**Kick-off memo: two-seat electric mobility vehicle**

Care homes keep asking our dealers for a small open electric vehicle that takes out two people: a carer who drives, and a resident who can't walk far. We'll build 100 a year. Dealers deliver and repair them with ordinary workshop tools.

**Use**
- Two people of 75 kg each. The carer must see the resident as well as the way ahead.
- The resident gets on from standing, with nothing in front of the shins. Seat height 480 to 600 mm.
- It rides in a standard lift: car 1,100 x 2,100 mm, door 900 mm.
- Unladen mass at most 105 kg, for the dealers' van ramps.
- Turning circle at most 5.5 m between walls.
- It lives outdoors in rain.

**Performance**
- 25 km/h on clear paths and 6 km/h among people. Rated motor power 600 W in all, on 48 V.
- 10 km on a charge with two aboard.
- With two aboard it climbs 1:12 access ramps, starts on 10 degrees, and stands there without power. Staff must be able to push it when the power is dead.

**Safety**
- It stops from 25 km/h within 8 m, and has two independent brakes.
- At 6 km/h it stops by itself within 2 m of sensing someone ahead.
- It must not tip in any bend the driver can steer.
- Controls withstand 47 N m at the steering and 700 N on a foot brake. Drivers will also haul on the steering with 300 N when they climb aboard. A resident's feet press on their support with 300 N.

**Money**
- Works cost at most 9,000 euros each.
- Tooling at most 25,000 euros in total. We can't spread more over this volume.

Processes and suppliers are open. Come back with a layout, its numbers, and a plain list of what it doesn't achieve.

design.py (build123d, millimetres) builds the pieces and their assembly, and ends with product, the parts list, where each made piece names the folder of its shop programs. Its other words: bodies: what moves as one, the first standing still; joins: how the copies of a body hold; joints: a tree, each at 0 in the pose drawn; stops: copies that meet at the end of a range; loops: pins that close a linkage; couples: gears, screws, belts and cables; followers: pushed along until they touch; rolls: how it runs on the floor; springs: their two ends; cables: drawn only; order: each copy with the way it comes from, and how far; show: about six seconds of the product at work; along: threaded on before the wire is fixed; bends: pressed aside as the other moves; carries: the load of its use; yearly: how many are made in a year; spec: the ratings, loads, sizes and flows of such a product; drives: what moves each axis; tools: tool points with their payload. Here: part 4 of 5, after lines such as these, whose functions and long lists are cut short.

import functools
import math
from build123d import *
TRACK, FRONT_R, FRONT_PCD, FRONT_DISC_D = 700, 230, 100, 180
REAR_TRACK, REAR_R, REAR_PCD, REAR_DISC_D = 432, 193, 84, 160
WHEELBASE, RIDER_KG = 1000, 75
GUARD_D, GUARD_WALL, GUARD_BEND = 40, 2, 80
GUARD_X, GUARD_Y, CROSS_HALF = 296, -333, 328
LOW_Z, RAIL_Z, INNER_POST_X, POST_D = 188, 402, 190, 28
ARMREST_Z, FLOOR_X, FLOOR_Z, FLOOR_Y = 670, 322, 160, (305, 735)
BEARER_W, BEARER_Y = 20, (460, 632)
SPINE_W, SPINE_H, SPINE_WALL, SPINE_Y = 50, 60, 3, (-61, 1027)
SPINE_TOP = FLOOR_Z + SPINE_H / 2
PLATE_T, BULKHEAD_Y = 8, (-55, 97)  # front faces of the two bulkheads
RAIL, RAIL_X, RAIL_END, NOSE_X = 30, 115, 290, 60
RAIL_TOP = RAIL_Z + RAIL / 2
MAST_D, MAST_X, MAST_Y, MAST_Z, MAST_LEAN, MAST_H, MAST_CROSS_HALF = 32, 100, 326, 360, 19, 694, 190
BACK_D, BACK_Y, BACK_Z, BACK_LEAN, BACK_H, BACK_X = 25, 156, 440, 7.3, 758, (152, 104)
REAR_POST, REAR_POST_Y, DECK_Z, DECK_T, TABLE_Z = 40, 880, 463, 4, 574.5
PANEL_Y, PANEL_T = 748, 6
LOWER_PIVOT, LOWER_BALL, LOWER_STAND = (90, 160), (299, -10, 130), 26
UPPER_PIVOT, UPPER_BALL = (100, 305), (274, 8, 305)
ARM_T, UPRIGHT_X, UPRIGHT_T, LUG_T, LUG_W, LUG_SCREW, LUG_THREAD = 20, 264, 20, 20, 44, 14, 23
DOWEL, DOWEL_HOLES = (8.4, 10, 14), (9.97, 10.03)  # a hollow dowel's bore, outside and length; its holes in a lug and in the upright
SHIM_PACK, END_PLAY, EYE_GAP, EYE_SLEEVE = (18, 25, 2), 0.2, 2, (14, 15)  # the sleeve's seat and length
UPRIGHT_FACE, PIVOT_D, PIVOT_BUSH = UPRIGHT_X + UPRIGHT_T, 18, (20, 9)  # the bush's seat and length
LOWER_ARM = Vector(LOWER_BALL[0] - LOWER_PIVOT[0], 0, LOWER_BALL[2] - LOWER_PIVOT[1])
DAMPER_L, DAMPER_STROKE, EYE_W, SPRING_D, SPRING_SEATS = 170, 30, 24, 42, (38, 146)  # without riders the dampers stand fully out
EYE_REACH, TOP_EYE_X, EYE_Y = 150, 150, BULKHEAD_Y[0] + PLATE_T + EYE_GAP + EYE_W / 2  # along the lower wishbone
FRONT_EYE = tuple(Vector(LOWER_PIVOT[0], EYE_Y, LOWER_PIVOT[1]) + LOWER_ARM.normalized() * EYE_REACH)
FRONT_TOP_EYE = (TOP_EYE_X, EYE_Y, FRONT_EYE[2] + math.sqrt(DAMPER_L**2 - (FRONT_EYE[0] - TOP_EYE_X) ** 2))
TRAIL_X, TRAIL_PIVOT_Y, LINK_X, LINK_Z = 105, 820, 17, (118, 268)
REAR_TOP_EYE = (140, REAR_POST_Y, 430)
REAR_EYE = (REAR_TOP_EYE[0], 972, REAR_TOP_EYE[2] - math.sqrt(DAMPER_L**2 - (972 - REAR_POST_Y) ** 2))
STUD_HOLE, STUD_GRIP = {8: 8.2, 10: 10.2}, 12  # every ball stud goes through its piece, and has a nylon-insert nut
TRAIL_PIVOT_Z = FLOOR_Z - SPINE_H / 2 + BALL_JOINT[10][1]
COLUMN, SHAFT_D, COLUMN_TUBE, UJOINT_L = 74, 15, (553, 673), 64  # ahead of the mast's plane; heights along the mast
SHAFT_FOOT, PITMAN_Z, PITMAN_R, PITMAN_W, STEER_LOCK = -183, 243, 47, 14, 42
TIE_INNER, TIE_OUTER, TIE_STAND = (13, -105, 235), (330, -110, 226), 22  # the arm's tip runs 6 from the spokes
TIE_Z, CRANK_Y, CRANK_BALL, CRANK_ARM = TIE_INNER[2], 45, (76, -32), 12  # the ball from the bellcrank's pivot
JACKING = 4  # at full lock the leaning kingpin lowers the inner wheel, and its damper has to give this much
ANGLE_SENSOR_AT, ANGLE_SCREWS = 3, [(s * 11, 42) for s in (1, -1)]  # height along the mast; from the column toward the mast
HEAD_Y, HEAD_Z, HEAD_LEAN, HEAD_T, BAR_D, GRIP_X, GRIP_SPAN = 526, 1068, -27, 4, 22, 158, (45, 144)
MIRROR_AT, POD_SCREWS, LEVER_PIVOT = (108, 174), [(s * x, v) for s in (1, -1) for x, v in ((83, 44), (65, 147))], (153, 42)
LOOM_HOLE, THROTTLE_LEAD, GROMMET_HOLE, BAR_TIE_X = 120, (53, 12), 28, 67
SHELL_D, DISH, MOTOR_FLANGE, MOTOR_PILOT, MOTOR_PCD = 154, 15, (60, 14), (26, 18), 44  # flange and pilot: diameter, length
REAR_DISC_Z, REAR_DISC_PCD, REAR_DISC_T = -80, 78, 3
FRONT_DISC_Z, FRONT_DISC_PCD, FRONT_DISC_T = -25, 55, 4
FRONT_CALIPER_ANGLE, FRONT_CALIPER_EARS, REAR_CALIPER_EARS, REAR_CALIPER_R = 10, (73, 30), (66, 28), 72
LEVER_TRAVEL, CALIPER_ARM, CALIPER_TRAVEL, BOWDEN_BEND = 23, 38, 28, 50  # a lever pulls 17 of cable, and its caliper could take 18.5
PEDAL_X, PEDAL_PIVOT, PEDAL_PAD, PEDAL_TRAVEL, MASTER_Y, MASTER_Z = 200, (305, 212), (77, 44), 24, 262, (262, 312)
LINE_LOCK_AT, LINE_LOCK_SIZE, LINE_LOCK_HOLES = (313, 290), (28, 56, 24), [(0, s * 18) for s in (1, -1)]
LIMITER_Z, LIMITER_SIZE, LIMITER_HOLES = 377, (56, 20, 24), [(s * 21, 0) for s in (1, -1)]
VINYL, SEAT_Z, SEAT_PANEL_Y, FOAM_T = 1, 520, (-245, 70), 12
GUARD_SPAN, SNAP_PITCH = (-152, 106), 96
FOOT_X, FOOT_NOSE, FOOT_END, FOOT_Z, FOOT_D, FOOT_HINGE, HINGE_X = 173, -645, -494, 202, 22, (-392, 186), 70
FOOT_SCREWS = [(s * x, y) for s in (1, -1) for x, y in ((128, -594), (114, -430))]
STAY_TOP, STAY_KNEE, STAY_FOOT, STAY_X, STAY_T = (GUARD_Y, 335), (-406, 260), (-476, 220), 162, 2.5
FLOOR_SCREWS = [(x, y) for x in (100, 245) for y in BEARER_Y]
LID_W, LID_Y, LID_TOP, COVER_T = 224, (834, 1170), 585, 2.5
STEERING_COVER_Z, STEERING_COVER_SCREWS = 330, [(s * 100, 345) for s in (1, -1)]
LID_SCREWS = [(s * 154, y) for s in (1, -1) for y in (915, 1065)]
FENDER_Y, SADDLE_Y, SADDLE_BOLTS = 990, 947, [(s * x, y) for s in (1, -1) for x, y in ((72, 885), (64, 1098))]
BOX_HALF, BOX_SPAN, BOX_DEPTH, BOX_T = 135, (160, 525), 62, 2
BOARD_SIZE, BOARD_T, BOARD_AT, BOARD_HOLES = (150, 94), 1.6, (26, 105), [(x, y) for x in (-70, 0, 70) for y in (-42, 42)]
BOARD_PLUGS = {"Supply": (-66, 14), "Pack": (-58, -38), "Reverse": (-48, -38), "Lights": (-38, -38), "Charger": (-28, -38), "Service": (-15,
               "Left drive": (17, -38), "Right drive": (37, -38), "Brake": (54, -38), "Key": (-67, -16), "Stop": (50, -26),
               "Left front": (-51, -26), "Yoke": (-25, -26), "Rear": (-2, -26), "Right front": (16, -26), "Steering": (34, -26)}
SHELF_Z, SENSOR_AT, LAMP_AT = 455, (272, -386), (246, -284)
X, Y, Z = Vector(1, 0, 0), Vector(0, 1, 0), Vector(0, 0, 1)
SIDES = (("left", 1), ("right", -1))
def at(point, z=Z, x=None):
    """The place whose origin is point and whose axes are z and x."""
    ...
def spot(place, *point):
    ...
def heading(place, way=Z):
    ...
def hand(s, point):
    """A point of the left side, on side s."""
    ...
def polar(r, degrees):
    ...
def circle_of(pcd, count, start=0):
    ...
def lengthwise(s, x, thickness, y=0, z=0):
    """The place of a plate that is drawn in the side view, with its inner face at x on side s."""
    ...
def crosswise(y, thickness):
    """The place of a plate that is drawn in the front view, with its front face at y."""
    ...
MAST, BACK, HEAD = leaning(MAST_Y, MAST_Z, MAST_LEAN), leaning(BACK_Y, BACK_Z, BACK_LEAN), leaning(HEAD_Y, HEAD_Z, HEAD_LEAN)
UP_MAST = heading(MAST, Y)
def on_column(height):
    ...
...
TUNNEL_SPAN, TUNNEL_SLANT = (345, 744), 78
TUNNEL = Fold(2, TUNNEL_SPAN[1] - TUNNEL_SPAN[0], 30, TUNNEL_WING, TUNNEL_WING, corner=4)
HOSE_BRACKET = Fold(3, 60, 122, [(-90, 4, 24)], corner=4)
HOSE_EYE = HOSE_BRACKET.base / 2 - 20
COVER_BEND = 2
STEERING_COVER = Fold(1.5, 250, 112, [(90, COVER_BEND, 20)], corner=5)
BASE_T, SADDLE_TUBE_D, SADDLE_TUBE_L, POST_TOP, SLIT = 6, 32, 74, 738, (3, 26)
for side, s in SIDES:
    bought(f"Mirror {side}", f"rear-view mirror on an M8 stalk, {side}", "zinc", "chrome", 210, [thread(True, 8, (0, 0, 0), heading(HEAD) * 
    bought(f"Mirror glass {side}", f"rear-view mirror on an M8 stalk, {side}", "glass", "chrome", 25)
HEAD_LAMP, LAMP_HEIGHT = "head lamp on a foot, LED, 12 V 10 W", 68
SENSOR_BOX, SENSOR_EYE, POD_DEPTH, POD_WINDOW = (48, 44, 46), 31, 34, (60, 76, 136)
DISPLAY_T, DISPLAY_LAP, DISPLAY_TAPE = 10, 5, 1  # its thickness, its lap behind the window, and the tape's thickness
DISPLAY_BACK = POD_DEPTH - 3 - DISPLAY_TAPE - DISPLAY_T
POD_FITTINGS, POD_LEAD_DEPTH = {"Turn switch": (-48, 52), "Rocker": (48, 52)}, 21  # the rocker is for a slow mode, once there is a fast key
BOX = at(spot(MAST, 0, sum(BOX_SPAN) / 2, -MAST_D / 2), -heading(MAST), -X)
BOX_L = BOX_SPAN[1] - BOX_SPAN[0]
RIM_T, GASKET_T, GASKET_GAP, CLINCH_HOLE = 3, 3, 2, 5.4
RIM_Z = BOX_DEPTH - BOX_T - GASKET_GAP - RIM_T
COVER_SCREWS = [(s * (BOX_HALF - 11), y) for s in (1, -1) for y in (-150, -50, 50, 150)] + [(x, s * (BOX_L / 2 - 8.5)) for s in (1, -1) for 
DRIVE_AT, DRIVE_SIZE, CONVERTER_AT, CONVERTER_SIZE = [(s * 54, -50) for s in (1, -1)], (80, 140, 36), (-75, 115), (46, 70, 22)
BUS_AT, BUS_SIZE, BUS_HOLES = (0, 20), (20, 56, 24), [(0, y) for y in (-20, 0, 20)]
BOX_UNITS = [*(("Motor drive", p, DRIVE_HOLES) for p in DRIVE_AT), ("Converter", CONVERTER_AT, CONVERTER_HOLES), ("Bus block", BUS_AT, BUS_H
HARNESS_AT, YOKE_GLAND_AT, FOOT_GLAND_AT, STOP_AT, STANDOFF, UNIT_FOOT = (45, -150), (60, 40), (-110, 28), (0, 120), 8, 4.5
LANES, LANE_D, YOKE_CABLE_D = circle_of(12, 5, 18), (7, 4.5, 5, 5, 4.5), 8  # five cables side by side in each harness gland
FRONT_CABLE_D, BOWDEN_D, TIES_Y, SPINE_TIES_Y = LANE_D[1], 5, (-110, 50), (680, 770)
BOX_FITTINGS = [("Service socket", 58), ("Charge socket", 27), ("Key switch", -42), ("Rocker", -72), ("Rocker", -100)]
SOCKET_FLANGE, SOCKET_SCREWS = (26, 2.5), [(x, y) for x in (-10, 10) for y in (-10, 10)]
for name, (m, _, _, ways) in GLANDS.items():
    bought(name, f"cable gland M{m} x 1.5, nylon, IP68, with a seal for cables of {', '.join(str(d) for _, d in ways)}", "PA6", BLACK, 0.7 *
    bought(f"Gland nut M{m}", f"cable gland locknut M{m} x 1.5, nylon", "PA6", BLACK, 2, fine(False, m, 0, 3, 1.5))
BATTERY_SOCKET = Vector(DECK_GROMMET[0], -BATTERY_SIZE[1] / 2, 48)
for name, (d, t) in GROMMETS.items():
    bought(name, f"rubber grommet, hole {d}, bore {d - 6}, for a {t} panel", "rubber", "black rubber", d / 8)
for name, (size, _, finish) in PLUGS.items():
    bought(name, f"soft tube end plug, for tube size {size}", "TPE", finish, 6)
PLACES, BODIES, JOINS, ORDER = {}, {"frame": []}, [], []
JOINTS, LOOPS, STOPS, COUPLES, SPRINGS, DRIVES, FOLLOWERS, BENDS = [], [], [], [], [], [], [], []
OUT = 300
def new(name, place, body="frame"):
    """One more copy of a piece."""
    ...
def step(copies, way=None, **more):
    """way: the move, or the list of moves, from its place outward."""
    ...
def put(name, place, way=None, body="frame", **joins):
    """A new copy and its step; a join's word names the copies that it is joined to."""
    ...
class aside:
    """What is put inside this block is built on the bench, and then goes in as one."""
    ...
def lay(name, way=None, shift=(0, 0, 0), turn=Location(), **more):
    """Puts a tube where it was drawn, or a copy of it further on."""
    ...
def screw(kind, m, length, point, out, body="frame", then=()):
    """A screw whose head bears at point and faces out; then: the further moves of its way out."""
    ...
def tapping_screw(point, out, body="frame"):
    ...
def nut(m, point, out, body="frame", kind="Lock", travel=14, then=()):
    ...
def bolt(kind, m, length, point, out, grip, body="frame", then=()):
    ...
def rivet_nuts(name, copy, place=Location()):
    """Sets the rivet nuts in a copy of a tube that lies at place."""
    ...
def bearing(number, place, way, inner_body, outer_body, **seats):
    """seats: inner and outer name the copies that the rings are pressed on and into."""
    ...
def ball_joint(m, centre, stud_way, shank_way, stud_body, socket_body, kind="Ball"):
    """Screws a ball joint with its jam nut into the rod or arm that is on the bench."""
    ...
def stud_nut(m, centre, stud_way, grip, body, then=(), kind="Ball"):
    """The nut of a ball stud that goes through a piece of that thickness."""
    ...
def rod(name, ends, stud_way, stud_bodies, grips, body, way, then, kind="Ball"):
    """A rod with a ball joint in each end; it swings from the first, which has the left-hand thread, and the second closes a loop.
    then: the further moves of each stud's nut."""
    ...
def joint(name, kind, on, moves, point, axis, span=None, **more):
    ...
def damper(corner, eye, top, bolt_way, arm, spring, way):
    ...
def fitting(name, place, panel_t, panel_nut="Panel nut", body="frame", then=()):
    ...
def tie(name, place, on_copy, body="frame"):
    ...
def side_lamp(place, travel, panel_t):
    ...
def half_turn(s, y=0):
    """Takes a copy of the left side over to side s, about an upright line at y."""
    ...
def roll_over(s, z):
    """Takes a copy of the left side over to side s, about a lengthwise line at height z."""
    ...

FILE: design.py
# ---- 1. The frame: TIG-welded in a jig, then reamed and powder-coated
# Frame, yoke, footrest and saddle mount are aged 8 hours at 175 C after welding, before they are reamed

spine = lay("Backbone")
bulkheads = [put(name, crosswise(y, PLATE_T), Y * -OUT, weld=spine) for name, y in (("Rear bulkhead", BULKHEAD_Y[1]), ("Front bulkhead", BULKHEAD_Y[0]))]
put("Crank post", Pos(0, CRANK_Y, SPINE_TOP), [Z * 5, X * OUT], weld=spine)
column_foot = put("Column foot", at(on_column(column_height(SPINE_TOP)), UP_MAST), Z * OUT, weld=spine)
noses = [lay("Nose rail", Y * -OUT, (s * NOSE_X, 0, 0), weld=bulkheads[1]) for _, s in SIDES]
rails = [lay("Upper rail", Z * OUT, (s * RAIL_X, 0, 0), weld=bulkheads) for _, s in SIDES]
for (_, s), rail in zip(SIDES, rails):
    put("Damper lug", half_turn(s, EYE_Y + (EYE_W + PLATE_T) / 2) * crosswise(EYE_Y + EYE_W / 2, PLATE_T), X * (s * OUT), weld=rail)
with aside("front guard", Y * -OUT):
    low_cross = lay("Lower cross tube")
    posts = [lay("Inner post", Z * OUT, (s * INNER_POST_X, 0, 0), weld=low_cross) for _, s in SIDES]
    top_cross = lay("Upper cross tube", Z * OUT, weld=posts)
    for _, s in SIDES:
        put("Hinge lug", lengthwise(s, HINGE_X, LUG_PLATE), Y * -OUT, weld=low_cross)
    for (_, s), post in zip(SIDES, posts):
        lay("Stay boss", X * (-s * 100), turn=half_turn(s, GUARD_Y), weld=post)
JOINS.extend([*([c, low_cross, "weld"] for c in noses), *([c, top_cross, "weld"] for c in rails)])
stay = lay("Mast stay", Z * OUT, weld=spine)
mast_cross = lay("Mast cross tube", Z * OUT, weld=stay)
put("Angle bracket", at(on_column(-ANGLE_SENSOR_AT), UP_MAST), UP_MAST * OUT, weld=mast_cross)
brackets = [put("Rail bracket", lengthwise(s, BRACKET_X, BRACKET_T), X * (s * OUT), weld=[rail, mast_cross]) for (_, s), rail in zip(SIDES, rails)]
back_cross = lay("Back cross tube", X * 500, weld=brackets)
ribs = [put("Back rib", lengthwise(s, RIB_X, RIB_T), Y * OUT, weld=[rail, back_cross]) for (_, s), rail in zip(SIDES, rails)]
mast = lay("Mast", UP_MAST * OUT, weld=mast_cross)
put("Mast crossbar", MAST * Pos(0, CROSSBAR_AT, -CROSSBAR_T / 2), heading(MAST) * OUT, weld=mast)
for _, s in SIDES:
    put("Mast gusset", gusset_place(s) * Pos(0, 0, -GUSSET_T * (s > 0)), heading(gusset_place(s), X) * -OUT, weld=mast)
hoop = lay("Backrest hoop", heading(BACK, Y) * OUT, weld=back_cross)
put("Back web", BACK * Pos(0, 0, BACK_D / 2), heading(BACK) * OUT, weld=[hoop, *ribs])
for y in SEAT_PANEL_Y:
    seat_panel = put("Seat panel", at((0, y, RAIL_TOP + SEAT_PANEL.base / 2), Y, Z), Z * OUT, weld=rails)
    for (_, s), rail in zip(SIDES, rails):
        put("Seat gusset", lengthwise(s, RAIL_X - SEAT_PANEL.t / 2, SEAT_PANEL.t, y + SEAT_PANEL.t, RAIL_TOP), X * (s * OUT), weld=[seat_panel, rail])
side_rails, loops, bearers = {}, {}, {}
for side, s in SIDES:
    side_rails[s] = lay(f"Side rail {side}", X * (s * OUT), weld=[low_cross, top_cross])
    with aside(f"{side} floor", Z * -OUT):
        loops[s] = lay("Floor loop", turn=roll_over(s, FLOOR_Z))
        bearers[s] = [lay("Floor bearer", X * (-s * 400), (0, y, 0), half_turn(s), weld=loops[s]) for y in BEARER_Y]
    JOINS.extend([[loops[s], side_rails[s], "weld"], *([c, spine, "weld"] for c in (loops[s], *bearers[s]))])
    lay(f"Brace {side}", [UP_MAST * 40, X * (s * OUT)], weld=[mast, side_rails[s]])
    put("Sensor shelf", roll_over(s, SHELF_Z + SHELF_T / 2) * Pos(0, 0, SHELF_Z), [Vector(-s * 25, -15, 0), Y * -OUT], weld=side_rails[s])
    put("Side lamp plate", lengthwise(s, GUARD_X + GUARD_D / 2, 3), X * (s * OUT), weld=side_rails[s])
put("Pedal bracket", lengthwise(1, PEDAL_X - PLATE_T, PLATE_T), [Z * 12, X * OUT], weld=loops[1])
power_panel = put("Power panel", crosswise(PANEL_Y, PANEL_T), Z * OUT, weld=spine)
put("Pivot bar", Pos(0, TRAIL_PIVOT_Y, FLOOR_Z - SPINE_H / 2 - STUD_GRIP), Z * -OUT, weld=spine)
rear_post = lay("Rear post", Z * OUT, weld=spine)
put("Damper bar", at((0, *REAR_TOP_EYE[1:]), X), X * OUT, weld=rear_post)
tail = put("Tail plate", crosswise(SPINE_Y[1], PLATE_T), Y * OUT, weld=spine)
deck = put("Deck", Pos(0, 0, DECK_Z), Z * OUT, weld=[rear_post, tail])
battery_hoop = put("Battery hoop", crosswise(SPINE_Y[1] + 1, 6), Z * OUT, weld=deck)
put("Saddle table", Pos(0, 0, TABLE_Z), Z * OUT, weld=[rear_post, battery_hoop])
for _, s in SIDES:
    for name, point, cross in (("Guard plug", (CROSS_HALF, GUARD_Y, LOW_Z), low_cross), ("Mast plug", (MAST_CROSS_HALF, MAST_Y, MAST_Z), mast_cross),
                               ("Back plug", (BACK_X[0] + 22, BACK_Y, BACK_Z), back_cross)):
        put(name, at(hand(s, point), X * s), X * (s * 40), press=cross)
for (_, s), rail in zip(SIDES, rails):
    put("Rail plug", at((s * RAIL_X, RAIL_END, RAIL_Z), Y), Y * 14, press=rail)
    rivet_nuts("Upper rail", rail, Pos(s * RAIL_X, 0, 0))
    for y, bearer in zip(BEARER_Y, bearers[s]):
        rivet_nuts("Floor bearer", bearer, Pos(0, y, 0) * half_turn(s))
rivet_nuts("Mast", mast)
put("Edge strip", crosswise(PANEL_Y, PANEL_T), Y * 30, press=power_panel)
put("Backbone plug", at((0, SPINE_Y[0], FLOOR_Z), -Y), Y * -40, press=spine)

# ---- 2. Front suspension

crank_pivot = Vector(0, CRANK_Y, CRANK_Z)
crank_seat = crank_pivot - Z * (1 + CRANK_FLANGE[1])
with aside("bellcrank", [Z * 8, X * -12, Y * -400]):
    crank = put("Bellcrank", Pos(crank_pivot), None, "bellcrank")
    crank_hub = put("Crank hub", Pos(crank_pivot + Z * PLATE_T), Z * 30, "bellcrank", weld=crank)
    put("Pivot bush", at(crank_pivot, -Z), Z * -30, "bellcrank", press=crank)
    put("Pivot bush", Pos(crank_pivot + Z * (PLATE_T + CRANK_HUB[1])), Z * 30, "bellcrank", press=crank_hub)
    put("Crank sleeve", Pos(crank_seat), Z * -40)
put("Crank washer", Pos(crank_seat + Z * SLEEVES["Crank sleeve"][2]), Z * OUT)
screw("Cap", 10, 50, crank_seat + Z * (SLEEVES["Crank sleeve"][2] + 2.5), Z)
joint("bellcrank", "hinge", "frame", "bellcrank", crank_pivot, Z)


def hang_wishbone(arm, s, pivot):
    """Each screw clamps a steel sleeve to the wishbone, and the sleeve turns in the bulkhead's bush. The shims are picked to leave the end play."""
    for y, outward in zip(ARM_Y, (-Y, Y)):
        seat = Vector(s * pivot[0], y, pivot[1])
        put("Shim pack", at(seat, outward), [Z * -55, X * (s * OUT)], arm)
        put("Pivot sleeve", at(seat, outward), outward * 20, arm)
        screw("Cap", 10, 30, seat + outward * SLEEVES["Pivot sleeve"][2], outward, arm)
    joint(arm, "hinge", "frame", arm, (s * pivot[0], 0, pivot[1]), Y)


FRONT_HUBS, REAR_HUBS, CALIPER_ARMS = {}, {}, {}

for side, s in SIDES:
    corner, out = f"{side} front", X * s
    upright, wheel, lower, upper = f"{side} upright", f"{corner} wheel", f"{side} lower wishbone", f"{side} upper wishbone"
    for x, z in (LOWER_PIVOT, UPPER_PIVOT):
        for bulkhead, y, inward in ((bulkheads[1], BULKHEAD_Y[0] + PLATE_T, Y), (bulkheads[0], BULKHEAD_Y[1], -Y)):
            put("Pivot bush", at((s * x, y, z), inward), inward * 30, press=bulkhead)
    with aside(upper, [Z * -60, out * OUT]):
        put("Upper wishbone", at((s * UPPER_PIVOT[0], 0, UPPER_PIVOT[1]), Z * s, out), None, upper)
        ball_joint(10, hand(s, UPPER_BALL), -Z, -out, upright, upper)
    hang_wishbone(upper, s, UPPER_PIVOT)
    eye, top = hand(s, FRONT_EYE), hand(s, FRONT_TOP_EYE)
    damper(corner, eye, top, Y, lower, "Front spring", [(eye - top).normalized() * 40, out * OUT])
    put("Eye sleeve", at(top - Y * (EYE_W / 2), -Y), Y * -30)
    bolt("Cap", 10, 60, top - Y * (EYE_W / 2 + EYE_SLEEVE[1]), -Y, EYE_SLEEVE[1] + EYE_W + PLATE_T)
    ball, along = hand(s, LOWER_BALL), hand(s, LOWER_ARM).normalized()
    down = along.cross(Y) * -s
    with aside(upright, [Z * -62, out * OUT]):  # the lower ball's nut is torqued on the bench, before the spindle goes in
        carrier = put("Upright", lengthwise(s, UPRIGHT_X, UPRIGHT_T, 0, FRONT_R), None, upright)
        for name, (_, _, y, z) in LUGS.items():
            with aside(f"{side} {name.lower()}", out * 60):
                lug = put(name, at((s * UPRIGHT_FACE, y, z), Z, -out), None, upright)
                for k in (1, -1):
                    put("Hollow dowel", at((s * (UPRIGHT_FACE + DOWEL[2] / 2), y + k * LUG_SCREW, z), -out), out * -30, upright, press=lug)
        for y, z in LUG_SCREWS:
            screw("Button", 8, 40, (s * UPRIGHT_X, y, FRONT_R + z), -out, upright)
        with aside(lower, Z * -100):
            wishbone = put("Lower wishbone", at((s * LOWER_PIVOT[0], 0, LOWER_PIVOT[1]), along.cross(Y), along), None, lower)
            step([housing := new("Lower ball housing", at(ball, down), lower), new("Lower ball stud", at(ball, -Z, Y), upright)], [down * 20, Z * -70])
            JOINS.append([housing, wishbone, "press"])
        seat = ball + Z * (LOWER_STAND + LUG_T)
        put("Ball joint washer", Pos(seat), Z * 150, upright)
        nut(12, seat + Z * 2.5, Z, upright, travel=150)
        FRONT_HUBS[s] = hub_place = at((s * TRACK / 2, 0, FRONT_R), out, Y * s)
        put("Spindle", hub_place, out * -OUT, upright, press=carrier)
        put("Spindle spacer", hub_place * Pos(0, 0, UPRIGHT_Z[1]), out * 120, upright)
        with aside(f"{corner} hub", out * 120):
            hub = put("Front hub", hub_place, None, wheel)
            bearing("6203", hub_place * Pos(0, 0, HUB_Z[0]), out * -40, upright, wheel, outer=hub)
            put("Bearing spacer", hub_place * Pos(0, 0, HUB_Z[0] + 12), out * 80, upright)
            bearing("6003", hub_place * Pos(0, 0, HUB_Z[1] - 13), out * 40, upright, wheel, outer=hub)
            put("Front disc", hub_place * Pos(0, 0, FRONT_DISC_Z), out * -40, wheel)
            for x, y in circle_of(FRONT_DISC_PCD, 6):
                screw("Button", 5, 12, spot(hub_place, x, y, FRONT_DISC_Z), -out, wheel)
        put("Spindle collar", hub_place * Pos(0, 0, HUB_Z[1] - 3), out * 40, upright)
        nut(10, spot(hub_place, 0, 0, HUB_Z[1] + 3), out, upright, travel=30)
        radial = Vector(0, *polar(1, FRONT_CALIPER_ANGLE))
        put("Front caliper", at(hub_place.position, out, radial), radial * 80, upright)
        for y, z in FRONT_EARS:
            screw("Cap", 8, 30, (s * UPRIGHT_X, y, FRONT_R + z), -out, upright)
    hang_wishbone(lower, s, LOWER_PIVOT)
    put("Eye sleeve", at(eye - Y * (EYE_W / 2), -Y), Y * -30, lower)
    screw("Cap", 10, 55, eye - Y * (EYE_W / 2 + EYE_SLEEVE[1]), -Y, lower)
    stud_nut(10, hand(s, UPPER_BALL), -Z, STUD_GRIP, upright, [out * -40, Y * 150, out * OUT])
    joint(upright, "ball", lower, upright, ball, (hand(s, UPPER_BALL) - ball).normalized())
    LOOPS.append({"type": "ball", "between": [upper, upright], "at": tuple(hand(s, UPPER_BALL))})
    joint(wheel, "hinge", upright, wheel, hub_place.position, X)
    rod("Tie rod", [hand(s, TIE_INNER), hand(s, TIE_OUTER)], -Z, ("bellcrank", upright), (PLATE_T, LUG_T), f"{side} tie rod", [Z * 34, Y * -60],
        [[Z * -100]] * 2, "Long ball")

# ---- 3. Rear suspension and hub motors

for side, s in SIDES:
    corner, out = f"{side} rear", X * s
    arm, wheel = f"{side} trailing arm", f"{corner} wheel"
    REAR_HUBS[s] = hub_place = at((s * REAR_TRACK / 2, WHEELBASE, REAR_R), out, Y * s)
    level = lambda z: hub_place * Pos(0, 0, z)
    pivot, plunger = Vector(s * TRAIL_X, TRAIL_PIVOT_Y, TRAIL_PIVOT_Z), f"{side} release"
    release = at(spot(hub_place, *RELEASE_AT), Z)
    with aside(arm, [Z * 28, out * OUT]):
        put("Trailing arm", lengthwise(s, TRAIL_X - ARM_T / 2, ARM_T, WHEELBASE, REAR_R), None, arm)
        ball_joint(10, pivot, -Z, Y, "frame", arm)
        with aside(f"{side} motor", out * 100):
            motor = [new("Motor axle", hub_place, arm), new("Motor shell", hub_place, wheel)]
            step([*motor, release_plunger := new("Release plunger", release, plunger)])
            put("Rear disc", level(REAR_DISC_Z), out * -100, wheel)
            for x, y in circle_of(REAR_DISC_PCD, 6):
                screw("Button", 5, 12, spot(hub_place, x, y, REAR_DISC_Z), -out, wheel)
        for x, y in circle_of(MOTOR_PCD, 4, 45):
            screw("Cap", 8, 30, spot(hub_place, x, y, ARM_Z[0]), -out, arm)
        caliper_place, caliper_arm = at(hub_place.position, out, Y), f"{side} caliper arm"
        CALIPER_ARMS[s] = caliper_place * Pos(REAR_CALIPER_R, 0, ARM_Z[1]) * Rot(0, 0, s * (CALIPER_TRAVEL / 2 - 90))
        step([new("Rear caliper", caliper_place, arm), new("Caliper arm", CALIPER_ARMS[s], caliper_arm)], Y * 100)
        for y, z in REAR_EARS:
            screw("Cap", 6, 30, (s * (TRAIL_X - ARM_T / 2), WHEELBASE + y, REAR_R + z), -out, arm)
        put("Release rod", release * Pos(0, 0, RELEASE_L), Z * 100, plunger)
    stud_nut(10, pivot, -Z, STUD_GRIP, "frame", [out * 60])
    joint(arm, "ball", "frame", arm, pivot, X)
    joint(plunger, "slide", arm, plunger, release.position, Z, (0, RELEASE_LIFT), holds_by=[motor[0], release_plunger])
    STOPS.extend({"joint": plunger, "at": end, "between": [motor[0], release_plunger]} for end in (0, RELEASE_LIFT))
    joint(wheel, "hinge", arm, wheel, hub_place.position, X)
    joint(caliper_arm, "hinge", arm, caliper_arm, CALIPER_ARMS[s].position, -X, (0, CALIPER_TRAVEL))
    DRIVES.append({"joint": wheel, "by": motor, "rated": 12, "peak": 45, "speed": 2060, "brake": True})
    for height, z in zip(("lower", "upper"), LINK_Z):
        rod("Lateral link", [Vector(s * x, LINK_Y, z) for x in (LINK_X, TRAIL_X)], -Y, ("frame", arm), (PLATE_T, STUD_GRIP), f"{side} {height} link", Y * OUT,
            [[Z * math.copysign(80, z - FLOOR_Z)]] * 2)
    eye, top = hand(s, REAR_EYE), hand(s, REAR_TOP_EYE)
    put("Damper spacer", at(eye - out * (EYE_W / 2), -out), out * OUT, arm)
    damper(corner, eye, top, -out, arm, "Rear spring", out * OUT)
    screw("Cap", 10, 55, eye + out * (EYE_W / 2), out, arm)
    screw("Cap", 10, 40, top + out * (EYE_W / 2), out)

# ---- 4. Steering column and yoke

up_column = lambda height: at(on_column(height), UP_MAST)
foot_top = up_column(column_height(SPINE_TOP) + FOOT_H)
put("Column bush", foot_top, UP_MAST * 40, press=column_foot)
lock_screw = screw("Cap", 6, 12, spot(foot_top, 0, -LOCK_R, 0), UP_MAST)
with aside("lower shaft", [UP_MAST * 250, heading(MAST) * 50, UP_MAST * 700]):
    shaft = put("Lower shaft", up_column(SHAFT_FOOT), None, "column")
    lay("Pitman arm", X * 60, body="column", weld=shaft)
    lock_cam = put("Lock cam", foot_top * Pos(0, 0, 2), UP_MAST * -60, "column", weld=shaft)
rod("Drag link", list(DRAG_BALLS), -Z, ("bellcrank", "column"), (PLATE_T, STUD_GRIP), "drag link", [Z * 26, X * -10, Y * 115, Z * 23, Y * 340, X * 500],
    [[X * -25, Z * -150], [X * 10, Z * -150]])
sensor_place = up_column(ANGLE_SENSOR_AT)
step([new("Angle sensor", sensor_place), rotor := new("Angle rotor", sensor_place, "column")], [UP_MAST * 510, heading(MAST) * 60, X * OUT])
JOINS.append([rotor, shaft, "clamp"])
for x, y in ANGLE_SCREWS:
    screw("Button", 4, 10, spot(sensor_place, x, y, ANGLE_FOOT), UP_MAST)
put("Universal joint", up_column(UJOINT[0]), UP_MAST * OUT, "column")
put("Spring pin", at(on_column(UJOINT_PINS[0]) - X * 14, X), X * 50, "column", press=shaft)
with aside("column tube", heading(MAST) * 100):
    column_tube = put("Column tube", up_column(COLUMN_TUBE[0]))
    for _, s in SIDES:
        put("Column wing", gusset_place(s) * Pos(0, 0, -WING_T * (s < 0)), heading(gusset_place(s), X) * 60, weld=column_tube)
    bearing("6902", up_column(COLUMN_TUBE[0]), UP_MAST * -30, "column", "frame", outer=column_tube)
    put("Column spacer", up_column(COLUMN_TUBE[0] + 7), UP_MAST * 130, "column")
    bearing("6902", up_column(COLUMN_TUBE[1] - 7), UP_MAST * 30, "column", "frame", outer=column_tube)
for _, s in SIDES:
    face = heading(gusset_place(s)) * s
    for r, v in WING_BOLTS:
        bolt("Button", 6, 16, spot(gusset_place(s), r, v, 0) + face * WING_T, face, WING_T + GUSSET_T)
put("Column sleeve", up_column(COLUMN_TUBE[1]), UP_MAST * 100, "column")
with aside("upper shaft", UP_MAST * OUT):
    shaft = put("Upper shaft", up_column(SHAFTS["Upper shaft"][0]), None, "column")
    put("Shaft flange", up_column(FLANGE_AT + SHAFT_FLANGE_T) * Rot(180, 0, 0), UP_MAST * 30, "column", weld=shaft)
put("Spring pin", at(on_column(UJOINT_PINS[1]) - X * 14, X), X * 50, "column", press=shaft)
with aside("yoke", UP_MAST * OUT):
    head_plate = put("Head plate", HEAD * Pos(0, 0, -HEAD_T / 2), None, "column")
    bar = lay("Handlebar", heading(HEAD, Y) * -OUT, body="column", weld=head_plate)
    head_boss = put("Head boss", up_column(BOSS_FOOT) * Pos(0, -BOSS_AHEAD, 0), heading(MAST) * 100, "column", weld=head_plate)
    put("Head flange", up_column(BOSS_FOOT - HEAD_FLANGE_T), heading(MAST) * 100, "column", weld=[head_boss, bar])
    for name, (point, out) in zip(["Brake cable port"] * 2 + ["Cable port"] * 2, CABLE_EXITS):
        put(name, at(point + out * PORT_FROM, out), out * 30, "column", press=bar)
    put("Plate grommet", HEAD * Pos(0, LOOM_HOLE, -HEAD_T / 2), heading(HEAD) * 40, "column")
    up_grip, pod_place = heading(HEAD, Y), at(spot(HEAD, 0, 0, -HEAD_T / 2), -heading(HEAD), -X)
    put("Grip", at(spot(HEAD, GRIP_X, GRIP_SPAN[0], 0), up_grip), up_grip * 150, "column", press=bar)
    twist = at(spot(HEAD, -GRIP_X, GRIP_SPAN[0], 0), up_grip)
    step([throttle := new("Throttle housing", twist, "column"), new("Throttle grip", twist, "throttle")], up_grip * 150)
    JOINS.append([throttle, bar, "clamp"])
    joint("throttle", "hinge", "column", "throttle", twist.position, up_grip, (0, 60), holds_by="hand")
    for (side, s), (other, _) in zip(SIDES, SIDES[::-1]):
        top, lever = at(spot(HEAD, s * GRIP_X, GRIP_SPAN[1], 0), -X, heading(HEAD)), f"{side} brake lever"
        hinge = top * Pos(LEVER_PIVOT[1], LEVER_PIVOT[0] - GRIP_SPAN[1], 0)
        step([mount := new("Lever mount", top, "column"), new("Brake lever", hinge, lever)], up_grip * 60)
        JOINS.append([mount, bar, "clamp"])
        joint(lever, "hinge", "column", lever, hinge.position, X, (0, LEVER_TRAVEL), holds_by="hand")  # or by its own lock, when parked
        COUPLES.append({"follows": f"{other} caliper arm", "drive": lever, "ratio": LEVER_PIVOT[1] / CALIPER_ARM, "cable": True})
    with aside("display", heading(pod_place) * 100):
        display_pod = put("Display pod", pod_place, None, "column")
        display_tape = put("Display tape", pod_place * Pos(0, 0, DISPLAY_BACK + DISPLAY_T), heading(pod_place) * -60, "column", glue=display_pod)
        put("Display", pod_place * Pos(0, 0, DISPLAY_BACK), heading(pod_place) * -60, "column", glue=display_tape)
        for name, (x, y) in POD_FITTINGS.items():
            fitting(name, pod_place * Pos(x, y, POD_DEPTH), 3, body="column")
    for x, v in POD_SCREWS:
        tapping_screw(spot(HEAD, x, v, HEAD_T / 2), heading(HEAD), "column")
    for side, s in SIDES:
        ear = spot(HEAD, s * MIRROR_AT[0], MIRROR_AT[1], -HEAD_T / 2)
        step([new(f"{name} {side}", Pos(ear), "column") for name in ("Mirror", "Mirror glass")], heading(HEAD) * -100)
        nut(8, ear + heading(HEAD) * HEAD_T, heading(HEAD), "column")
for x, y in FLANGE_BOLTS:
    screw("Cap", 6, 20, spot(up_column(FLANGE_AT), x, y, 0), -UP_MAST, "column")
for _, s in SIDES:
    tie("Bar cable tie", at(spot(HEAD, s * BAR_TIE_X, 0, 0), X, heading(HEAD)), bar, "column")
joint("steering", "hinge", "frame", "column", on_column(COLUMN_TUBE[0]), UP_MAST, (-STEER_LOCK, STEER_LOCK), holds_by="hand",
      after={f"{side} front suspension": JACKING for side, _ in SIDES})
STOPS.extend({"joint": "steering", "at": a, "between": [lock_cam, lock_screw]} for a in (-STEER_LOCK, STEER_LOCK))

# ---- 5. Brake pedal, footboards and wheels

pedal_pivot = Vector(PEDAL_X, *PEDAL_PIVOT)
with aside("pedal", [X * 30, Y * 250, Z * OUT]):
    pedal = put("Brake pedal", at(pedal_pivot + X, X, Y), None, "pedal")
    put("Pedal pad", at(pedal_pivot + (1 + PLATE_T / 2, *PEDAL_PAD), Z), Z * 40, "pedal", weld=pedal)
put("Pedal screw", at(pedal_pivot, X), X * 40)
nut(8, pedal_pivot - X * PLATE_T, -X, kind="Thin")
pedal_stop = screw("Cap", 6, 8, pedal_pivot + Z * PEDAL_STOP_R, X)
master_place = at((PEDAL_X, MASTER_Y, MASTER_Z[0]), X, Y)
step([master := new("Master cylinder", master_place), piston := new("Master piston", master_place, "master piston")], X * OUT)
for z in MASTER_Z:
    screw("Cap", 6, 20, (PEDAL_X - PLATE_T, MASTER_Y + MASTER_EAR, z), -X)
joint("brake pedal", "hinge", "frame", "pedal", pedal_pivot, -X, (0, PEDAL_TRAVEL), holds_by="hand")  # a foot; the master cylinder's spring brings it back
joint("master piston", "slide", "frame", "master piston", spot(master_place, 0, 0, 6), Z, (0, 19))
STOPS.extend({"joint": "brake pedal", "at": a, "between": [pedal, pedal_stop]} for a in (0, PEDAL_TRAVEL))
FOLLOWERS.append({"joint": "master piston", "between": [piston, pedal], "toward": -1})
line_lock = at((PEDAL_X - PLATE_T, *LINE_LOCK_AT), -X, Y)
lock_lever = at(spot(line_lock, LINE_LOCK_SIZE[0] / 2, 0, LINE_LOCK_SIZE[2] / 2), Y, Z)
step(lock_parts := [new("Line lock", line_lock), new("Line lock lever", lock_lever, "line lock")], [X * -40, Y * OUT])
for x, y in LINE_LOCK_HOLES:
    screw("Button", 5, 16, spot(line_lock, x, y, -PLATE_T), X)
joint("line lock", "hinge", "frame", "line lock", lock_lever.position, -Y, (0, 90), holds_by=lock_parts)
cover_face = BULKHEAD_Y[1] + PLATE_T + STEERING_COVER.t
put("Steering cover", at((0, cover_face + COVER_BEND + STEERING_COVER.base / 2, STEERING_COVER_Z), Z, -Y), [Y * 3, X * -500])
for x, z in STEERING_COVER_SCREWS:
    screw("Button", 5, 10, (x, cover_face, z), Y)
limiter = at((0, BULKHEAD_Y[1] + PLATE_T, LIMITER_Z), Y)
put("Pressure limiter", limiter, [Y * 5, Z * OUT])
for x, y in LIMITER_HOLES:
    screw("Button", 5, 16, spot(limiter, x, y, -PLATE_T), -Y)
with aside("reservoir", X * OUT):
    put("Reservoir bracket", lengthwise(1, BRACKET_X + BRACKET_T, 3))
    step([new(name, Pos(RESERVOIR_AT)) for name in ("Reservoir", "Reservoir cap")], X * 60)
    screw("Button", 5, 16, (BRACKET_X + BRACKET_T, *RESERVOIR_SCREW), -X)
for y, z in BRACKET_SCREWS:
    screw("Button", 5, 10, (BRACKET_X + BRACKET_T + 3, y, z), X)
for side, s in SIDES:
    put(f"Footboard {side}", Pos(0, 0, FLOOR_TOP), [Z, Y * 125, X * (s * OUT)])
    for x, y in FLOOR_SCREWS:
        screw("Button", 5, 25, (s * x, y, FLOOR_TOP + FLOOR_BOARD_T - COUNTERBORE[1]), Z, then=[Z * 8, Y * 30, X * (s * OUT)])
    outrigger = half_turn(s, OUTRIGGER_Y) * Pos(RAIL_X - RAIL / 2 + HOSE_BRACKET.base / 2, OUTRIGGER_Y, RAIL_TOP)
    put("Hose bracket", outrigger, Z * OUT)
    put("Hose grommet", outrigger * Pos(HOSE_EYE, 0, 0), Z * 40)
    for y in OUTRIGGER_SCREWS:
        screw("Button", 5, 16, (s * RAIL_X, OUTRIGGER_Y + y, RAIL_TOP + HOSE_BRACKET.t), Z)
    hub_place, wheel = FRONT_HUBS[s], f"{side} front wheel"
    step([new("Front rim", hub_place, wheel), new("Front tyre", at(hub_place.position, X), wheel)], X * (s * OUT))
    for x, y in circle_of(FRONT_PCD, 4, SPOKE_TURN):
        screw("Hex", 8, 25, spot(hub_place, x, y, 10), X * s, wheel)
    hub_place, wheel = REAR_HUBS[s], f"{side} rear wheel"
    step([new("Rear rim", hub_place, wheel), new("Rear tyre", at(hub_place.position, X), wheel)], X * (s * OUT))
    put("Hub plate", hub_place * Pos(0, 0, DISH + 3), X * (s * 100), wheel)
    for x, y in circle_of(REAR_PCD, 4, 45):
        screw("Hex", 8, 16, spot(hub_place, x, y, DISH + 6), X * s, wheel)

# ---- 6. Electrics

bolt("Button", 6, 16, spot(MAST, CROSSBAR_SCREW[0], CROSSBAR_AT + CROSSBAR_SCREW[1], CROSSBAR_T / 2), heading(MAST), CROSSBAR_T,
     then=[X * 50, UP_MAST * 60, heading(MAST) * -OUT])
for y in SPINE_TIES_Y:
    tie("Long cable tie", at((0, y, FLOOR_Z), -Y), spine)
put("Tunnel", Pos(0, sum(TUNNEL_SPAN) / 2, TUNNEL_TOP - 2), [Z * 232, Y * 108, X * -500])
for _, s in SIDES:
    for y in BEARER_Y:
        screw("Button", 5, 16, (s * TUNNEL_SCREW_X, y, FLOOR_TOP + TUNNEL.t), Z, then=[Z * 50, Y * 30, X * (s * 400)])
back = heading(BOX)
with aside("control box", back * OUT):
    tray = put("Box tray", BOX)
    ends = [put(name, BOX * crosswise(y, BOX_T), back * 100, weld=tray) for name, y in (("Box foot", -BOX_L / 2), ("Box end", BOX_L / 2 - BOX_T))]
    rim = put("Box rim", BOX * Pos(0, 0, RIM_Z), back * 100, weld=[tray, *ends])
    for x, y in BOARD_HOLES:
        put("Standoff", BOX * Pos(BOARD_AT[0] + x, BOARD_AT[1] + y, 0), back * -20, press=tray)
    for x, y in COVER_SCREWS:
        put("Clinch nut", at(spot(BOX, x, y, RIM_Z), -back), [back * -8, heading(BOX, (-x, -y, 0)).normalized() * 40, back * 60], press=rim)
    for name, y in BOX_FITTINGS:
        place = at(spot(BOX, -BOX_HALF, y, BOX_DEPTH / 2), X, UP_MAST)
        if name.endswith("socket"):
            put(name, place, X * 70)
            for dx, dy in SOCKET_SCREWS:
                screw("Button", 3, 10, spot(place, dx, dy, SOCKET_FLANGE[1]), X)
                nut(3, spot(place, dx, dy, -BOX_T), -X, travel=40, then=[back * 100])
        else:
            fitting(name, at(place.position, X), BOX_T)
    for _, s in SIDES:  # each gland's first hole lies outward
        fitting("Harness gland", at(spot(BOX, -s * HARNESS_AT[0], HARNESS_AT[1], 0), -back, X) * Rot(0, 0, 72 - 72 * s), BOX_T, "Gland nut M25")
    fitting("Yoke gland", at(spot(BOX, *YOKE_GLAND_AT, 0), -back), BOX_T, "Gland nut M16")
    fitting("Foot gland", at(spot(BOX, FOOT_GLAND_AT[0], -BOX_L / 2, FOOT_GLAND_AT[1]), -UP_MAST), BOX_T, "Gland nut M16", then=[X * -30, back * 100])
    for name, (x, y), screws in BOX_UNITS:
        put(name, BOX * Pos(x, y, BOX_T), back * 100)
        for dx, dy in screws:
            screw("Button", 4, 8, spot(BOX, x + dx, y + dy, 0), -back)
    put("Supervisor board", BOX * Pos(*BOARD_AT, STANDOFF), back * 100)
    for x, y in BOARD_HOLES:
        screw("Cap", 3, 6, spot(BOX, BOARD_AT[0] + x, BOARD_AT[1] + y, STANDOFF + BOARD_T), back)
for x, v in BOX_BOLTS:
    screw("Button", 5, 16, spot(MAST, x, v, -MAST_D / 2 - BOX_T), back)
put("Box gasket", BOX * Pos(0, 0, RIM_Z + RIM_T), back * 100, glue=rim)
with aside("box cover", back * OUT):
    put("Box cover", BOX * Pos(0, 0, BOX_DEPTH - BOX_T) * Rot(0, 0, 90))
    fitting("Stop button", BOX * Pos(*STOP_AT, BOX_DEPTH), BOX_T)
for x, y in COVER_SCREWS:
    screw("Button", 4, 10, spot(BOX, x, y, BOX_DEPTH), back)

for name, ((x, z), _, _) in PANEL_UNITS.items():
    put(name, at((x, PANEL_Y + PANEL_T, z), Y), Y * 30)
    for s in (1, -1):
        screw("Button", 5, 10, (x + s * 28, PANEL_Y + PANEL_T + UNIT_FOOT, z), Y)
for (_, s), rail in zip(SIDES, rails):
    for y in TIES_Y:
        tie("Cable tie", at((s * RAIL_X, y, RAIL_Z), Y * -s, X * s), rail)
for side, s in SIDES:
    put("Motor plug", at(spot(REAR_HUBS[s], 0, 0, SOCKET_Z), X * -s), [X * (-s * 12), Z * -150], f"{side} trailing arm")
put("Plate grommet", Pos(*DECK_GROMMET, DECK_Z), Z * 60)
put("Battery", Pos(0, BATTERY_Y, LID_Z), Y * OUT)
for x, y in BATTERY_SCREWS:
    screw("Button", 5, 12, (x, y, DECK_Z), -Z)
battery_plug = at(BATTERY_SOCKET + (0, BATTERY_Y, LID_Z), -Y)
put("Battery plug", battery_plug, [Y * -12, X * OUT])
for side, s in SIDES:
    place = Pos(s * SENSOR_AT[0], SENSOR_AT[1], SHELF_Z + SHELF_T)
    with aside(f"{side} sensor", Z * OUT):
        housing = put("Sensor housing", place)
        put("Ultrasonic sensor", at(spot(place, 0, -SENSOR_BOX[1] / 2, SENSOR_EYE), -Y), Y * -50, glue=housing)
    for x in SENSOR_SCREWS:
        tapping_screw(spot(place, x, 0, -SHELF_T), -Z)
    lamp = Pos(s * LAMP_AT[0], LAMP_AT[1], SHELF_Z + SHELF_T)
    step([new("Head lamp", lamp), new("Head lamp lens", lamp * at((0, 0, LAMP_HEIGHT), -Y))], Z * OUT)
    screw("Button", 6, 12, spot(lamp, 0, 0, -SHELF_T), -Z)
    face = Vector(s * (GUARD_X + GUARD_D / 2 + 3), *SIDE_LAMP_AT)
    screw("Button", 4, 6, (face.X, *LAMP_PLATE_SCREW), X * s)
    nut(4, (face.X - s * 3, *LAMP_PLATE_SCREW), X * -s, kind="Thin", travel=4, then=[Y * 70, Z * -100])
    side_lamp(at(face, X * s, (0, *polar(-1, 90 - SIDE_LAMP_LEAN))), 100, 3)

# ---- 7. Covers, saddle, seat and footrest

put("Cowl", crosswise(COWL_BACK, 0), [Y * -125, Z * 50, X * 500])
put("Hatch", crosswise(PANEL_Y - COVER_T - 2, 2), Y * -100)
for x, z in HATCH_SCREWS:
    screw("Button", 5, 10, (x, PANEL_Y - COVER_T - 2, z), -Y)
fitting("Isolator", at((0, PANEL_Y - COVER_T - 2, ISOLATOR_Z), -Y), PANEL_T + COVER_T + 2, "Isolator nut")
with aside("lid", Z * OUT):
    put("Lid", Pos(0, 0, LID_Z))
    for _, s in SIDES:
        side_lamp(Pos(0, 0, LID_Z) * rear_lamp_place(s), 50, COVER_T)
for _, s in SIDES:
    put("Fender", Pos(0, FENDER_Y, DECK_Z) * half_turn(s), X * (s * OUT))
for x, y in LID_SCREWS:
    bolt("Button", 5, 16, (x, y, LID_Z + COVER_T), Z, DECK_T + 2 * COVER_T)
for x, y in TAIL_LAMPS:
    put("Tail lamp", Pos(x, y, LID_Z + COVER_T), Z * OUT)
    nut(6, (x, y, DECK_Z), -Z)
for x, y in SADDLE_BOLTS:
    put("Lid spacer", Pos(x, y, LID_TOP - COVER_T), Z * 30)
with aside("saddle mount", Z * OUT):
    base = put("Saddle base", Pos(0, 0, LID_TOP))
    saddle_tube = put("Saddle tube", socket_place := Pos(0, SADDLE_Y, LID_TOP + BASE_T), Z * 100, weld=base)
    for k in range(4):
        put("Saddle gusset", socket_place * Rot(0, 0, 45 + 90 * k) * at((SADDLE_TUBE_D / 2, GUSSET_T / 2, 0), -Y, X), Z * 150, weld=[base, saddle_tube])
for x, y in SADDLE_BOLTS:
    screw("Hex", 6, 16, (x, y, LID_TOP + BASE_T), Z)
saddle_clamp = put("Saddle clamp", socket_place * Pos(0, 0, SADDLE_TUBE_L - 9), Z * 50, clamp=saddle_tube)
saddle_post = put("Saddle post", Pos(0, SADDLE_Y, POST_TOP), Z * OUT, "saddle")
saddle, rail_clamp = (new(name, Pos(0, SADDLE_Y, POST_TOP), "saddle") for name in ("Saddle", "Rail clamp"))
step([saddle, rail_clamp], Z * OUT)
JOINS.append([rail_clamp, saddle_post, "clamp"])
joint("saddle height", "slide", "frame", "saddle", (0, SADDLE_Y, POST_TOP), Z, (-23, 57), comes_out=True, holds_by=[saddle_clamp, saddle_post])

on_web = BACK * Pos(0, 0, BACK_D / 2 + WEB_T)
pad_boards, pad_covers = {}, {}
for name, place in (("Backrest", on_web), ("Headrest", on_web), ("Seat", Pos(0, 0, SEAT_Z))):
    (_, thick, screws), up = PADS[name], heading(place)
    with aside(name.lower(), up * 100):
        pad_boards[name] = board = put(f"{name} board", place)
        for x, y in screws:
            put("Tee nut", place * Pos(x, y, thick), up * 30, press=board)
        put(f"{name} foam", place * Pos(0, 0, thick), up * 50, glue=board)
        pad_covers[name] = put(f"{name} cover", place, up * 50, glue=board)  # its hem is also stapled under the board
        put(f"{name} welt", place * Pos(0, 0, thick - 2), up * 50, sew=pad_covers[name])
    for x, y in screws:
        screw("Button", 5, 16 if name == "Seat" else 12, spot(place, x, y, -WEB_T), -up, then=[up * -70, X * math.copysign(100, x)] * (name == "Backrest"))
put("Headrest band", at(spot(BACK, 0, BACK_H + BACK_D / 2, WEB_T / 2), heading(BACK, Y), X), heading(BACK, Y) * OUT, glue=hoop)
place = at((0, GUARD_Y - GUARD_D / 2 - CLOTH, RAIL_Z - APRON_DROP / 2), Y, Z)
with aside("apron", Y * -OUT):
    apron = put("Apron", place)
    put("Apron binding", place * Pos(0, 0, -BINDING_T), Y * -50, sew=apron)
JOINS.append([apron, pad_boards["Seat"], "glue"])  # and stapled
for side, s in SIDES:
    leg = BACK * Pos(s * BACK_X[0], 0, 0) * Rot(0, 0, s * BACK_TAPER)
    put("Backrest flap", at(spot(leg, s * BACK_D / 2, 452, BACK_FLAP.base / 2), heading(leg, X * s), -heading(BACK)), X * (s * 100), glue=hoop)
    place = at((s * (GUARD_X - GUARD_D / 2 - CLOTH), sum(GUARD_SPAN) / 2, ARMREST_Z - GUARD_DROP / 2), X * s, Z)
    step([guard := new("Side guard", place)], in_place="wound")  # folded over the armrest
    step([binding := new("Guard binding", place * Pos(0, 0, -BINDING_T))], in_place="wound")
    JOINS.extend([[guard, pad_boards["Seat"], "glue"], [binding, guard, "sew"]])
    for snap in SNAPS:
        snap_socket = put("Snap socket", place * snap * Pos(0, 0, CLOTH), [Z * -25, X * (s * 100)], glue=guard)
        put("Snap", place * snap, X * (s * 50), press=snap_socket)  # a press stud, which snaps in and can be undone

# The footrest carries a seated passenger's feet; it folds up to let them in, and isn't a step
with aside("footrest", [Z * -25, Y * -OUT]):
    foot_plate = put("Footrest plate", Pos(0, 0, FOOT_TOP - FOOT_PLATE_T), None, "footrest")
    foot_loop = lay("Footrest loop", Y * -OUT, body="footrest", weld=foot_plate)
    foot_lugs = [put("Footrest lug", lengthwise(s, HINGE_X + LUG_PLATE + 1.6, LUG_PLATE), Z * -60, "footrest", weld=foot_plate) for _, s in SIDES]
    for _, s in SIDES:
        put("Stay lug", lengthwise(s, STAY_X - LUG_PLATE, LUG_PLATE), Z * 60, "footrest", weld=foot_plate)
    for _, s in SIDES:
        put("Loop plug", at((s * FOOT_X, FOOT_END, FOOT_Z), Y), Y * 30, "footrest", press=foot_loop)
    put("Footrest board", Pos(0, 0, FOOT_TOP), Z * 60, "footrest")
    for x, y in FOOT_SCREWS:
        bolt("Button", 5, 20, (x, y, FOOT_TOP + FOOT_BOARD_T - COUNTERBORE[1]), Z, FOOT_PLATE_T + FOOT_BOARD_T - COUNTERBORE[1], "footrest")
for side, s in SIDES:
    out, across = X * s, lambda x, point: Vector(s * x, *point)
    washer = put("Nylon washer", at(across(HINGE_X + LUG_PLATE, FOOT_HINGE), out), Z * -60)
    screw("Cap", 8, 25, across(HINGE_X, FOOT_HINGE), -out)
    put("Nylon washer", at(across(HINGE_X + 2 * LUG_PLATE + 1.6, FOOT_HINGE), out), out * 30)
    nut(8, across(HINGE_X + 2 * LUG_PLATE + 3.2, FOOT_HINGE), out)
    upper, lower = f"{side} upper stay", f"{side} lower stay"
    for name, body, x, start, end in (("Upper stay", upper, STAY_X + STAY_T + 0.2, STAY_TOP, STAY_KNEE), ("Lower stay", lower, STAY_X + 0.1, STAY_KNEE, STAY_FOOT)):
        put(name, at(across(x, start), out, across(x, end) - across(x, start)), Y * -100 + Z * 100, body)
    put("Stay screw", at(across(STAY_X + 2 * STAY_T + 0.3, STAY_TOP), -out), out * -20)
    put("Knee screw", at(across(STAY_X + 2 * STAY_T + 0.6, STAY_KNEE), -out), out * -20, upper)
    nut(5, across(STAY_X + 2 * STAY_T + 0.6, STAY_KNEE), out, upper)
    put("Stay screw", at(across(STAY_X, STAY_FOOT), out), out * 20, "footrest")
    joint(upper, "hinge", "frame", upper, across(STAY_X, STAY_TOP), X)
    joint(lower, "hinge", upper, lower, across(STAY_X, STAY_KNEE), X)
    LOOPS.append({"between": [lower, "footrest"], "at": tuple(across(STAY_X, STAY_FOOT)), "axis": tuple(X)})
joint("footrest", "hinge", "frame", "footrest", (0, *FOOT_HINGE), -X, (0, 89), holds_by=[washer, foot_lugs[1]])  # up, it lies against the apron
STOPS.append({"joint": "footrest", "at": 0, "between": [foot_lugs[0], low_cross]})


# ======== Cables and hoses

CABLES = []


def cable(d, *corners, bend=None, finish="black rubber"):
    """A corner is a point of the frame, or (body, point); each is rounded to the bend's radius where there is room.
    A fourth number is a radius of the corner's own."""
    bodies, places = zip(*(c if isinstance(c, tuple) and len(c) == 2 else ("frame", c) for c in corners))
    points, radii = [Vector(*tuple(p)[:3]) for p in places], [(*p, bend or 4 * d)[3] for p in places]
    legs = [b - a for a, b in zip(points, points[1:])]
    backs = [0, *(r * math.tan(math.radians(a.get_angle(b)) / 2) for r, a, b in zip(radii[1:], legs, legs[1:])), 0]
    room = [min(1, leg.length / max(a + b, 1)) for leg, a, b in zip(legs, backs, backs[1:])]
    backs = [0, *(back * min(a, b) for back, a, b in zip(backs[1:], room, room[1:])), 0]
    through = []
    for k, leg in enumerate(legs):
        way = leg.normalized()
        start, end = points[k] + way * backs[k], points[k + 1] - way * backs[k + 1]
        ends = [(bodies[k], start), (bodies[k + 1], end)]
        through += [[body, tuple(p), tuple(way)] for body, p in (ends if (end - start).length > d else [ends[k == len(legs) - 1]])]
    CABLES.append({"d": d, "finish": finish, "through": through})


def on(body, *points):
    return [(body, p) for p in points]


in_box, on_mast, on_head = (functools.partial(spot, place) for place in (BOX, MAST, HEAD))
OVER_DRIVES, DOWN_MAST, RISER_Y = 48, 42, 845  # the harness's height in the box, how far ahead of the mast it runs, and where it rises behind the power panel


def from_board(plug, z=OVER_DRIVES):
    x, y = (a + b for a, b in zip(BOARD_AT, BOARD_PLUGS[plug]))
    return [in_box(x, y, STANDOFF + BOARD_T + 7), in_box(x, y, z)]


def from_fitting(k):
    y = BOX_FITTINGS[k][1]
    return [in_box(24 - BOX_HALF, y, BOX_DEPTH / 2), in_box(36 - BOX_HALF, y, BOX_DEPTH / 2), in_box(38 - BOX_HALF, y, OVER_DRIVES + 5)]


def out_of_box(s, lane, z=OVER_DRIVES):
    """Through the harness gland on side s, and round the bend down the mast."""
    (dx, dy), (x, y) = LANES[lane], HARNESS_AT
    return [in_box(-s * (x + dx), y + dy, z), in_box(-s * (x + dx), y + dy, -MAST_D / 2 - DOWN_MAST - dy)]


def along_floor(s, lane, to_y):
    """Down the mast, past its stay, through the tunnel and the power panel."""
    dx, dy = LANES[lane]
    return [on_mast(s * (HARNESS_AT[0] + dx), -25, DOWN_MAST + dy), (s * (25 + dx), 280 - dy, 210 - dy), (s * (25 + dx), to_y, 210 - dy)]


def from_bus(s):
    """From the bus block, between the drives and out of the box."""
    return [in_box(-s * 5, BUS_AT[1] - BUS_SIZE[1] / 2, 16), in_box(-s * 5, -100, 26), in_box(-s * 5, HARNESS_AT[1], 30), *out_of_box(s, 2, 30)]


def from_battery(k):
    """From the pack's plug down through the deck."""
    dx, dy = circle_of(11, 4, 45)[k]
    x, y, z = spot(battery_plug, dx, dy, LEAD_PLUGS["Battery plug"][2])
    return [(x, y, z), (x, DECK_GROMMET[1] + dy, z), (x, DECK_GROMMET[1] + dy, 375)]


def stud(name, k):
    (x, z), _, height = PANEL_UNITS[name]
    return Vector(x + 10 * k, PANEL_Y + PANEL_T + height + 10, z)


def unit_side(name, s):
    return stud(name, 2 * s) - Y * 20


RED_LEAD = "#a02018 rubber"
fuse_stud, key_fuse_stud, charge_fuse_stud, contactor_stud, precharge_stud = (
    functools.partial(stud, name) for name in ("Fuse holder", "Key fuse holder", "Charge fuse holder", "Contactor", "Precharge unit"))
isolator_stud = lambda k: Vector(5 * k, PANEL_Y - COVER_T + 48, ISOLATOR_Z)
DRIVE_ENDS = [DRIVE_AT[0][1] + k * DRIVE_SIZE[1] / 2 for k in (-1, 1)]

# Traction: battery, fuse, isolator, contactor, bus block, drives, motors
cable(5, *from_battery(2), fuse_stud(1) + Y * 50, fuse_stud(1), finish=RED_LEAD)
cable(5, fuse_stud(-1), fuse_stud(-1) + Y * 35, isolator_stud(1) + Y * 28, isolator_stud(1), finish=RED_LEAD)
cable(5, isolator_stud(-1), isolator_stud(-1) + Y * 48, contactor_stud(1) + Y * 30, contactor_stud(1), finish=RED_LEAD)
cable(5, *from_bus(-1), *along_floor(-1, 2, 842), contactor_stud(-1) + Y * 30, contactor_stud(-1), finish=RED_LEAD)
cable(5, *from_bus(1), *along_floor(1, 2, 800), (45, 850, 250), *from_battery(3)[::-1])
for side, s in SIDES:
    for x, y, finish in ((28, 36, RED_LEAD), (36, 44, "black rubber")):
        cable(5, in_box(s * BUS_SIZE[0] / 2, y, 16), in_box(s * x, y, 16), in_box(s * x, DRIVE_ENDS[1], 16), finish=finish)
    on_axle, plug_end = functools.partial(spot, REAR_HUBS[s]), SOCKET_Z - LEAD_PLUGS["Motor plug"][2]
    cable(LANE_D[0], in_box(-s * (HARNESS_AT[0] + LANES[0][0]), DRIVE_ENDS[0], 30), *out_of_box(s, 0, 30), *along_floor(s, 0, 800), (s * 40, 870, 225),
          *on(f"{side} trailing arm", on_axle(0, 0, plug_end - 28), on_axle(0, 0, plug_end)), bend=3 * LANE_D[0])
    cable(3.5, *from_board(f"{side.capitalize()} drive", 34), in_box(-s * 85, 45, 34), in_box(-s * 85, 34, 22), in_box(-s * 85, DRIVE_ENDS[1], 22))

# Key, stop button, precharge, charging and the 12 V supply
cable(2.5, contactor_stud(1), contactor_stud(1) + Y * 14, key_fuse_stud(-1) + Y * 48, key_fuse_stud(-1), finish=RED_LEAD)
cable(2.5, key_fuse_stud(1), key_fuse_stud(1) + Y * 14, (-28, 800, 360), precharge_stud(-1) + Y * 12, precharge_stud(-1), finish=RED_LEAD)
cable(2.5, *from_battery(1)[:2], (51, 926, 385), (51, 830, 385), unit_side("Precharge unit", 1) + X * 25, unit_side("Precharge unit", 1))
cable(LANE_D[3], *from_fitting(2), in_box(20, -135, OVER_DRIVES + 5), *out_of_box(-1, 3), *along_floor(-1, 3, RISER_Y), (-20, RISER_Y, precharge_stud(0).Z),
      precharge_stud(0) + Y * 20, precharge_stud(0) - Y * 10)
cable(2.5, precharge_stud(1), precharge_stud(1) + Y * 14, (-50, 825, 360), contactor_stud(-1) + Y * 16, contactor_stud(-1), finish=RED_LEAD)
cable(3, unit_side("Precharge unit", -1), unit_side("Precharge unit", -1) - X * 20, (-80, 790, 350), unit_side("Contactor", -1) - X * 20, unit_side("Contactor", -1))
cable(3, *from_fitting(2), in_box(-60, STOP_AT[1], 44), in_box(STOP_AT[0] - 7, STOP_AT[1], 44))
cable(2.5, in_box(STOP_AT[0] + 7, STOP_AT[1], 44), in_box(50, STOP_AT[1], 44), *from_board("Stop", 44)[::-1])
for _, s in SIDES:  # the holding brakes' supply
    cable(2.5, in_box(STOP_AT[0] + s * 3, STOP_AT[1] - 6, 41), in_box(s * 10, 95, 41), in_box(s * 44, 48, 28), in_box(s * 44, DRIVE_ENDS[1], 28), finish=RED_LEAD)
cable(2.5, *from_fitting(2), *from_board("Key", OVER_DRIVES + 5)[::-1])
cable(LANE_D[3], *from_fitting(1), *out_of_box(1, 3), *along_floor(1, 3, RISER_Y), charge_fuse_stud(-1) + Y * 65, charge_fuse_stud(-1))
cable(5, *from_battery(0), charge_fuse_stud(1) + Y * 50, charge_fuse_stud(1))
converter_end = CONVERTER_AT[1] - CONVERTER_SIZE[1] / 2
cable(2.5, *from_fitting(2), in_box(-92, 30, 46), in_box(-92, 60, 12), in_box(-92, converter_end, 12), finish=RED_LEAD)
cable(2.5, in_box(0, BUS_AT[1] + BUS_SIZE[1] / 2, 20), in_box(0, 57, 20), in_box(-60, 57, 20), in_box(-60, converter_end, 12))
cable(3.5, *from_board("Supply", 38), in_box(CONVERTER_AT[0] + 18, CONVERTER_AT[1] + 13, 42),
      in_box(CONVERTER_AT[0] + 18, CONVERTER_AT[1] + 13, BOX_T + CONVERTER_SIZE[2]))
for k, plug in enumerate(("Service", "Charger", "Pack", "Reverse", "Lights")):
    cable(3, *from_fitting(k), *from_board(plug, OVER_DRIVES + 5)[::-1])

# Yoke, sensors and lamps
in_gland = lambda z: in_box(*YOKE_GLAND_AT, z)
cable(YOKE_CABLE_D, *from_board("Yoke", 46), in_gland(46), in_gland(-58), on_mast(-45, 470, COLUMN + 10), on_mast(-26, 640, COLUMN + 26),
      *on("column", on_head(-12, 45, 66), on_head(0, LOOM_HOLE, 38), on_head(0, LOOM_HOLE, -DISPLAY_BACK - HEAD_T / 2)), bend=40)
cable(3, *on("column", on_head(20 - GRIP_X, THROTTLE_LEAD[0], 0), on_head(35 - GRIP_X, THROTTLE_LEAD[0], -THROTTLE_LEAD[1]),
             on_head(-64, THROTTLE_LEAD[0], -THROTTLE_LEAD[1]), on_head(-62, POD_WINDOW[1] - 5, 8 - POD_DEPTH)))
